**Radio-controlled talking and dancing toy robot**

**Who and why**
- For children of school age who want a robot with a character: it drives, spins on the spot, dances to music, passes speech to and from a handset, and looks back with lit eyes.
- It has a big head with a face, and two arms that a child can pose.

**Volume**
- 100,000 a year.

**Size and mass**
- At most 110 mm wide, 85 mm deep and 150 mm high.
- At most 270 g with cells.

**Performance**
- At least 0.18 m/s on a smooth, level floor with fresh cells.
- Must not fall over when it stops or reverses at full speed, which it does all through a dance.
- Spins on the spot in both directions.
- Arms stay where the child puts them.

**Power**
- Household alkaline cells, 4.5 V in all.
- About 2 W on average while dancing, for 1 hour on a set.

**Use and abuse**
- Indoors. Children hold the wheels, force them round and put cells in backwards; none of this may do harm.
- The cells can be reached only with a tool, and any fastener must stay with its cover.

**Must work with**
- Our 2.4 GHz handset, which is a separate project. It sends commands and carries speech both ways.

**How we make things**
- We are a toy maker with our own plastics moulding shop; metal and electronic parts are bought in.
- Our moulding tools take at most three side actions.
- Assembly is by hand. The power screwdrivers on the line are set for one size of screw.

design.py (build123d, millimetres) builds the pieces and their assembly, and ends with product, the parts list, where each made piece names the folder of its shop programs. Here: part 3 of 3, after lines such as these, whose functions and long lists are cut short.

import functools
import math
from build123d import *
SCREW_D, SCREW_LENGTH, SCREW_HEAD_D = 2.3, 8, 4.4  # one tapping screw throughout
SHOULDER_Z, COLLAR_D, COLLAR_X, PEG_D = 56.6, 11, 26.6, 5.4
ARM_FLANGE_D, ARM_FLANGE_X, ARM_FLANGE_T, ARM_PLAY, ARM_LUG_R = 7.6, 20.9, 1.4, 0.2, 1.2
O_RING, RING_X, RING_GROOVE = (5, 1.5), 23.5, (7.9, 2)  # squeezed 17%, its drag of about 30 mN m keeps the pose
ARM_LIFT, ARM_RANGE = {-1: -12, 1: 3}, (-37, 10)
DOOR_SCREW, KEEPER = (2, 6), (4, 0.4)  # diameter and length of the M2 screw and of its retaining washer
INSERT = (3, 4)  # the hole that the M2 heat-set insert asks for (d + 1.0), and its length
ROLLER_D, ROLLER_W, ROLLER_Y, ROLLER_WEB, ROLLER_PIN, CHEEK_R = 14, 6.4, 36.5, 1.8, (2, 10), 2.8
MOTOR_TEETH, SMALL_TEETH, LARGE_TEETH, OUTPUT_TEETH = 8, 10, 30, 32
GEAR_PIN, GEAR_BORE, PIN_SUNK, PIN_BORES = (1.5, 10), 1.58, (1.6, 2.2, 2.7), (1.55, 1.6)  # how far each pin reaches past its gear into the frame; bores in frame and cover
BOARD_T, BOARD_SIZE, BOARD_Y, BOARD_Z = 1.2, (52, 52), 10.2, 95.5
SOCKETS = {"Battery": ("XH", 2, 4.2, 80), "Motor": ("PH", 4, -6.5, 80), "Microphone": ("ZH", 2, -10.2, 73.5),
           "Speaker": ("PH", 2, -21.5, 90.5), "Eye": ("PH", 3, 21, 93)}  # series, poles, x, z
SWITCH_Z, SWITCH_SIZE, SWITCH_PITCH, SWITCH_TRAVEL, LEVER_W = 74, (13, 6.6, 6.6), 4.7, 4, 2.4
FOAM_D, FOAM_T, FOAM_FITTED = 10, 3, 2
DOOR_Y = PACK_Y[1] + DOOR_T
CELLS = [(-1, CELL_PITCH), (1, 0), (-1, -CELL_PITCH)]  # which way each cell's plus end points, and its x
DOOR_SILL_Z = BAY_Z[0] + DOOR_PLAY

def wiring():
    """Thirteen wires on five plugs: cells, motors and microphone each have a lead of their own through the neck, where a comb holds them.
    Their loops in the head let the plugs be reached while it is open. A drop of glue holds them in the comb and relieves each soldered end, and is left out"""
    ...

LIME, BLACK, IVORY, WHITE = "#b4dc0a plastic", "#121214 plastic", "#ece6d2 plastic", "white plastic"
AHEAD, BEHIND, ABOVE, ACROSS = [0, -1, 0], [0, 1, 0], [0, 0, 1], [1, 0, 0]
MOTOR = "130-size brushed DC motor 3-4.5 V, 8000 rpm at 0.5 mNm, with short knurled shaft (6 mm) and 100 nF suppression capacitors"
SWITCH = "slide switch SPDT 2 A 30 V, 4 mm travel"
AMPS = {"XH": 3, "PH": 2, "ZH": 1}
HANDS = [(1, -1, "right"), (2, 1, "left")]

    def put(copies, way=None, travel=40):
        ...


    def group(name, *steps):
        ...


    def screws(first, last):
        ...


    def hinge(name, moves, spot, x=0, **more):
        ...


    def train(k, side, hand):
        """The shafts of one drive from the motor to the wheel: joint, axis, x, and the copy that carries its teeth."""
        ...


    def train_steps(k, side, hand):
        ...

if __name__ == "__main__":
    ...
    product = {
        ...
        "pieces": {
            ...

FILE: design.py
            "Motor rotor": {"bought": MOTOR, "material": "steel", "finish": "steel", "grams": 0.9},
            "Switch body": {"bought": SWITCH, "material": "steel", "finish": "nickel", "grams": 1},
            "Switch lever": {"bought": SWITCH, "material": "plastic", "finish": BLACK, "grams": 0.2},
            "Speaker": {"bought": "speaker 28 mm 8 ohm 0.5 W", "material": "steel", "finish": "zinc steel", "grams": 6},
            "Microphone": {"bought": "electret microphone 6 x 2.7 mm, 1.5-10 V 0.5 mA", "material": "aluminium", "finish": "aluminium", "grams": 0.3},
            **{f"{name} socket": {"bought": f"JST {series} top-entry header, {poles} pins {AMPS[series]} A", "material": "PA6", "finish": WHITE, "grams": 0.06 * poles} for name, (series, poles, *_) in SOCKETS.items()},
            **{f"{name} plug": {"bought": f"JST {series} crimp plug, {poles} pins {AMPS[series]} A", "material": "PA6", "finish": IVORY, "grams": 0.06 * poles} for name, (series, poles, *_) in SOCKETS.items()},
            "Cell": {"bought": "CELL AAA", "grams": 11.5},
            "Screw": {"bought": f"TAPPING {SCREW_D}x{SCREW_LENGTH}"},
            "Fuse": {"bought": "resettable PTC fuse 1.1 A 30 V, radial leads", "material": "plastic", "finish": "#d8a020 plastic", "grams": 0.3},
            "Foam pad": {"bought": f"self-adhesive foam pad {FOAM_D} x {FOAM_T}", "material": "foam", "finish": "black rubber", "grams": 0.02},
            "Friction ring": {"bought": "ORING {}x{}".format(*O_RING)},
            "Door screw": {"bought": "ISO7045 M{}x{}".format(*DOOR_SCREW)},
            "Door insert": {"bought": f"INSERT M{DOOR_SCREW[0]}x{INSERT[1]}"},
            "Retaining washer": {"bought": "nylon retaining washer for M2, {} x {}".format(*KEEPER), "material": "PA6", "finish": WHITE, "grams": 0.005},
            "Gear pin": {"bought": "ISO2338 {}x{}".format(*GEAR_PIN)},
        },
        "bodies": {
            "frame": ["Body rear shell-1"],
            **{joint: [copy] for hand in HANDS for joint, *_, copy in train(*hand)[1:4]},
            **{f"{hand} rotor": [f"Motor rotor-{k}", f"Motor pinion-{k}"] for k, _, hand in HANDS},
            **{f"{hand} wheel": [f"{name}-{k}" for name in ("Half axle", "Output gear", "Wheel", "Wheel disc")] for k, _, hand in HANDS},
            **{f"{hand} arm": [f"Arm-{k}"] for k, _, hand in HANDS},
            "tail roller": ["Tail roller-1"],
            "slider": ["Switch lever-1", "Switch slider-1"],
        },
        "joins": [
            ["Visor-1", "Head front shell-1", "stake"], ["Chest panel-1", "Body front shell-1", "stake"], ["Belly stud-1", "Body front shell-1", "stake"],
            *([f"{name} contact-{k}", "Body rear shell-1", "stake"] for name in ("Bridge", "End") for k in (1, 2)),
            ["Door insert-1", "Body rear shell-1", "press"], ["Roller pin-1", "Battery door-1", "press"],
            ["Microphone boot-1", "Body front shell-1", "press"], ["Microphone-1", "Microphone boot-1", "press"],
            ["Foam pad-1", "Speaker clamp-1", "glue"], *([f"Foam pad-{k}", "Body rear shell-1", "glue"] for k in (2, 3)),
            ["Switch body-1", "Main board-1", "solder"], ["Fuse-1", "End contact-2", "solder"],
            *([f"Contact spring-{k}", plate, "solder"] for k, plate in enumerate(("End contact-1", "Bridge contact-2", "Bridge contact-1"), 1)),
            *([f"{name} socket-1", "Main board-1", "solder"] for name in SOCKETS),
            *([f"{name} plug-1", f"{name} socket-1", "press"] for name in SOCKETS),  # they hold by a detent, and pull out by hand
            *([f"{a}-{k}", f"{b}-{k}", how] for k in (1, 2) for a, b, how in (("Motor pinion", "Motor rotor", "press"), ("Output gear", "Half axle", "press"),
                                                                               ("Wheel", "Half axle", "press"), ("Wheel disc", "Wheel", "snap"))),
            *([f"Ear cap-{k}", "Head front shell-1", "snap"] for k in (1, 2)),
        ],
        "joints": [
            *(hinge(joint, joint, spot, x) for hand in HANDS for joint, spot, x, _ in train(*hand)),
            *(hinge(f"{hand} shoulder", f"{hand} arm", (0, SHOULDER_Z), side * (ARM_FLANGE_X + COLLAR_X) / 2, axis=[-1, 0, 0],
                    range=[end - ARM_LIFT[side] for end in ARM_RANGE], holds_by=[f"Friction ring-{k}", f"Arm-{k}"]) for k, side, hand in HANDS),
            hinge("tail roller", "tail roller", (ROLLER_Y, ROLLER_D / 2)),
            {"name": "power switch", "type": "slide", "on": "frame", "moves": "slider", "at": [0, BOARD_Y + SWITCH_SIZE[2], SWITCH_Z], "axis": ACROSS,
             "range": [0, SWITCH_TRAVEL], "holds_by": ["Switch lever-1", "Switch body-1"]},
        ],
        "stops": [
            *({"joint": f"{hand} shoulder", "at": end - ARM_LIFT[side], "between": [f"Arm-{k}", other]}
              for k, side, hand in HANDS for end, other in zip(ARM_RANGE, ("Body rear shell-1", "Head front shell-1"))),
            *({"joint": "power switch", "at": end, "between": ["Switch lever-1", "Switch body-1"]} for end in (0, SWITCH_TRAVEL)),
        ],
        "couples": [{"follows": fast[0], "drive": slow[0], "ratio": -ratio, "between": [fast[3], slow[3]]} for hand in HANDS
                    for fast, slow, ratio in [*zip(train(*hand), train(*hand)[1:], (LARGE_TEETH / MOTOR_TEETH, *[LARGE_TEETH / SMALL_TEETH] * 2, OUTPUT_TEETH / SMALL_TEETH))][::-1]],
        # Teeth, pins and the axles' plain bores are greased. The motor gives 0.5 mN m running, and 0.78 at its bridge's limit of 0.39 A (1.6 if it had none);
        # times 108, at an efficiency of 0.65. The speed is that on a level floor, with hardly any load; it is 645 at most, on fresh cells, and 445 at the rated torque.
        "drives": [{"joint": f"{hand} wheel", "by": [f"Motor can-{k}", f"Motor rotor-{k}"], "rated": 0.035, "peak": 0.055, "speed": 590, "brake": False} for k, _, hand in HANDS],
        "rolls": {"along": AHEAD, "wheels": [["right wheel", "Wheel-1"], ["left wheel", "Wheel-2"], ["tail roller", "Tail roller-1"]]},
        # Supply: three AAA cells in series, 4.5 V, 0.5 A while dancing, and pulses of 1.3 A at most with both motors stalled or reversing and the speaker sounding.
        #   Resettable fuse on the plus contact, against a short -> red and black wire -> battery plug -> power switch -> two reverse-polarity MOSFETs side by side -> VBAT.
        #   The switch cuts everything, the drives too; the toy has no stop button, brake, encoder or fan.
        # VBAT, 4.5 V: three MOSFET bridges, one for each motor and one for the speaker (0.55 A at its peaks), and the eye lights (20 mA).
        #   The controller reads a shunt of 0.39 ohm under each motor's bridge and ends the pulse at 0.39 A, so a held motor takes 0.85 W and warms by about 36 K.
        #   Half-used cells (3.9 V behind 1.15 ohm) then sag to 2.8 V; at about 2.5 V the controller lets the motors coast.
        # +2V5, 40 mA, from an MCP1700 behind a Schottky diode and 100 uF; it stays above 2.1 V: STM32G030 controller (needs 2.0 V),
        #   nRF24L01P radio (1.9 V), MX25R3235F sound memory (1.65 V), and through an RC filter the microphone and its amplifier.
        # Left motor: its bridge, motor plug 1 and 2, blue and white. Right motor: its bridge, motor plug 3 and 4, green and yellow.
        # Microphone: one-transistor amplifier with a low-pass into the controller's ADC, microphone plug, orange and grey.
        # Low cells: a divider from VBAT into the controller's ADC.
        # Speaker: its bridge, pulsed at 32 kHz to 0.37 W at most, speaker plug, red and black. Eye board: two MOSFETs, eye plug, red, white and blue.
        # The firmware, and the handset that sends the commands and the voice, are left out
        "cables": wiring(),
        "order": [
            *(step for k, side, hand in HANDS for step in (
                group(f"{hand} motor", put([f"Motor can-{k}", f"Motor rotor-{k}"]), put(f"Motor pinion-{k}", [side, 0, 0], 10)),
                group(f"{hand} axle", put(f"Half axle-{k}"), put(f"Output gear-{k}", [-side, 0, 0], 12)),
                group(f"{hand} arm", put(f"Arm-{k}"), put(f"Friction ring-{k}", [-side, 0, 0], 8)))),
            group("gearbox", put("Gear frame-1"), put("@right motor", BEHIND, 26), put("@left motor", BEHIND, 26), *train_steps(*HANDS[0]), *train_steps(*HANDS[1])),
            *(group(f"contact {k}", put(plate), put(f"Contact spring-{k}", [0, 0, way], 8))
              for k, (plate, (way, _)) in enumerate(zip(("End contact-1", "Bridge contact-2", "Bridge contact-1"), CELLS), 1)),
            group("microphone", put("Microphone boot-1"), put("Microphone-1", BEHIND, 6)),
            group("chest", put("Body front shell-1"), put("Belly ring-1", AHEAD, 10), put("Belly stud-1", AHEAD, 14), put("Chest panel-1", AHEAD, 25), put("@microphone", BEHIND, 16)),
            group("board", put("Main board-1"), put([f"{name} socket-1" for name in SOCKETS], AHEAD, 8), put(["Switch body-1", "Switch lever-1"], BEHIND, 8)),
            group("clamp", put("Speaker clamp-1"), put("Foam pad-1", BEHIND, 6)),
            group("back of head", put("Head rear shell-1"), put("Speaker-1", AHEAD, 28), put("@clamp", AHEAD, 24), put(screws(15, 16), AHEAD, 30),
                  put("Switch slider-1", AHEAD, 26), put("@board", AHEAD, 26), put(screws(13, 14), AHEAD, 22)),
            group("face", put("Head front shell-1"), put("Visor-1", AHEAD, 16), put("Eye reflector-1", BEHIND, 30), put("Eye board-1", BEHIND, 22),
                  put(screws(17, 18), BEHIND, 28), put("Top pad-1", ABOVE, 8)),
            group("door", put("Battery door-1"), put("Tail roller-1", BEHIND, 16), put("Roller pin-1", ACROSS, 26)),
            put("Body rear shell-1"), put("Door insert-1", BEHIND, 8),
            *(put(copy, BEHIND, 18) for copy in ("@contact 1", "@contact 2", "@contact 3", "End contact-2")),
            put("Fuse-1", AHEAD, 28), put(["Foam pad-2", "Foam pad-3"], AHEAD, 20), put("@gearbox", AHEAD, 30), put(["@right arm", "@left arm"], AHEAD, 12), put("@chest", AHEAD, 36), put(screws(5, 8), BEHIND, 36),
            put("@back of head", BEHIND, 30), put([f"{name} plug-1" for name in SOCKETS], AHEAD, 12), put("@face", AHEAD, 36), put(screws(9, 12), BEHIND, 36),
            *(put(copy, [side, 0, 0], 16) for k, side, hand in HANDS for copy in (f"{hand.title()} ear ring-1", f"Ear cap-{k}", f"Wheel-{k}", f"Wheel disc-{k}")),
            put(["Cell-1", "Cell-2", "Cell-3"], BEHIND, 16), put("Retaining washer-1", BEHIND, 6),
            {"put": ["@door"], "turn": {"at": [0, DOOR_Y - 0.8, DOOR_SILL_Z], "axis": ACROSS, "angle": -15}, "path": [[0, 0.3, 1.2], [0, 16, 0]]},
            put("Door screw-1", BEHIND, 14),
        ],
        "show": [
            {"move": {"power switch": SWITCH_TRAVEL}, "seconds": 0.3},
            {"light": True, "seconds": 0.3},
            {"move": {"roll": 130, "left shoulder": -30, "right shoulder": 14}, "seconds": 1.2},
            {"move": {"roll": 40, "left shoulder": 3, "right shoulder": -18}, "seconds": 1},
            {"move": {"roll": 100, "left shoulder": -30, "right shoulder": 14}, "seconds": 0.8},
            {"move": {"roll": 40, "left shoulder": 3, "right shoulder": -18}, "seconds": 0.8},
            {"move": {"roll": 100, "left shoulder": -30, "right shoulder": 14}, "seconds": 0.8},
            {"move": {"roll": 0, "left shoulder": 0, "right shoulder": 0}, "seconds": 1.2},
        ],
        "spec": {"grams": 240, "volts": 4.5, "watts": 2, "run_hours": 1, "size": [97, None, 132]},
    }
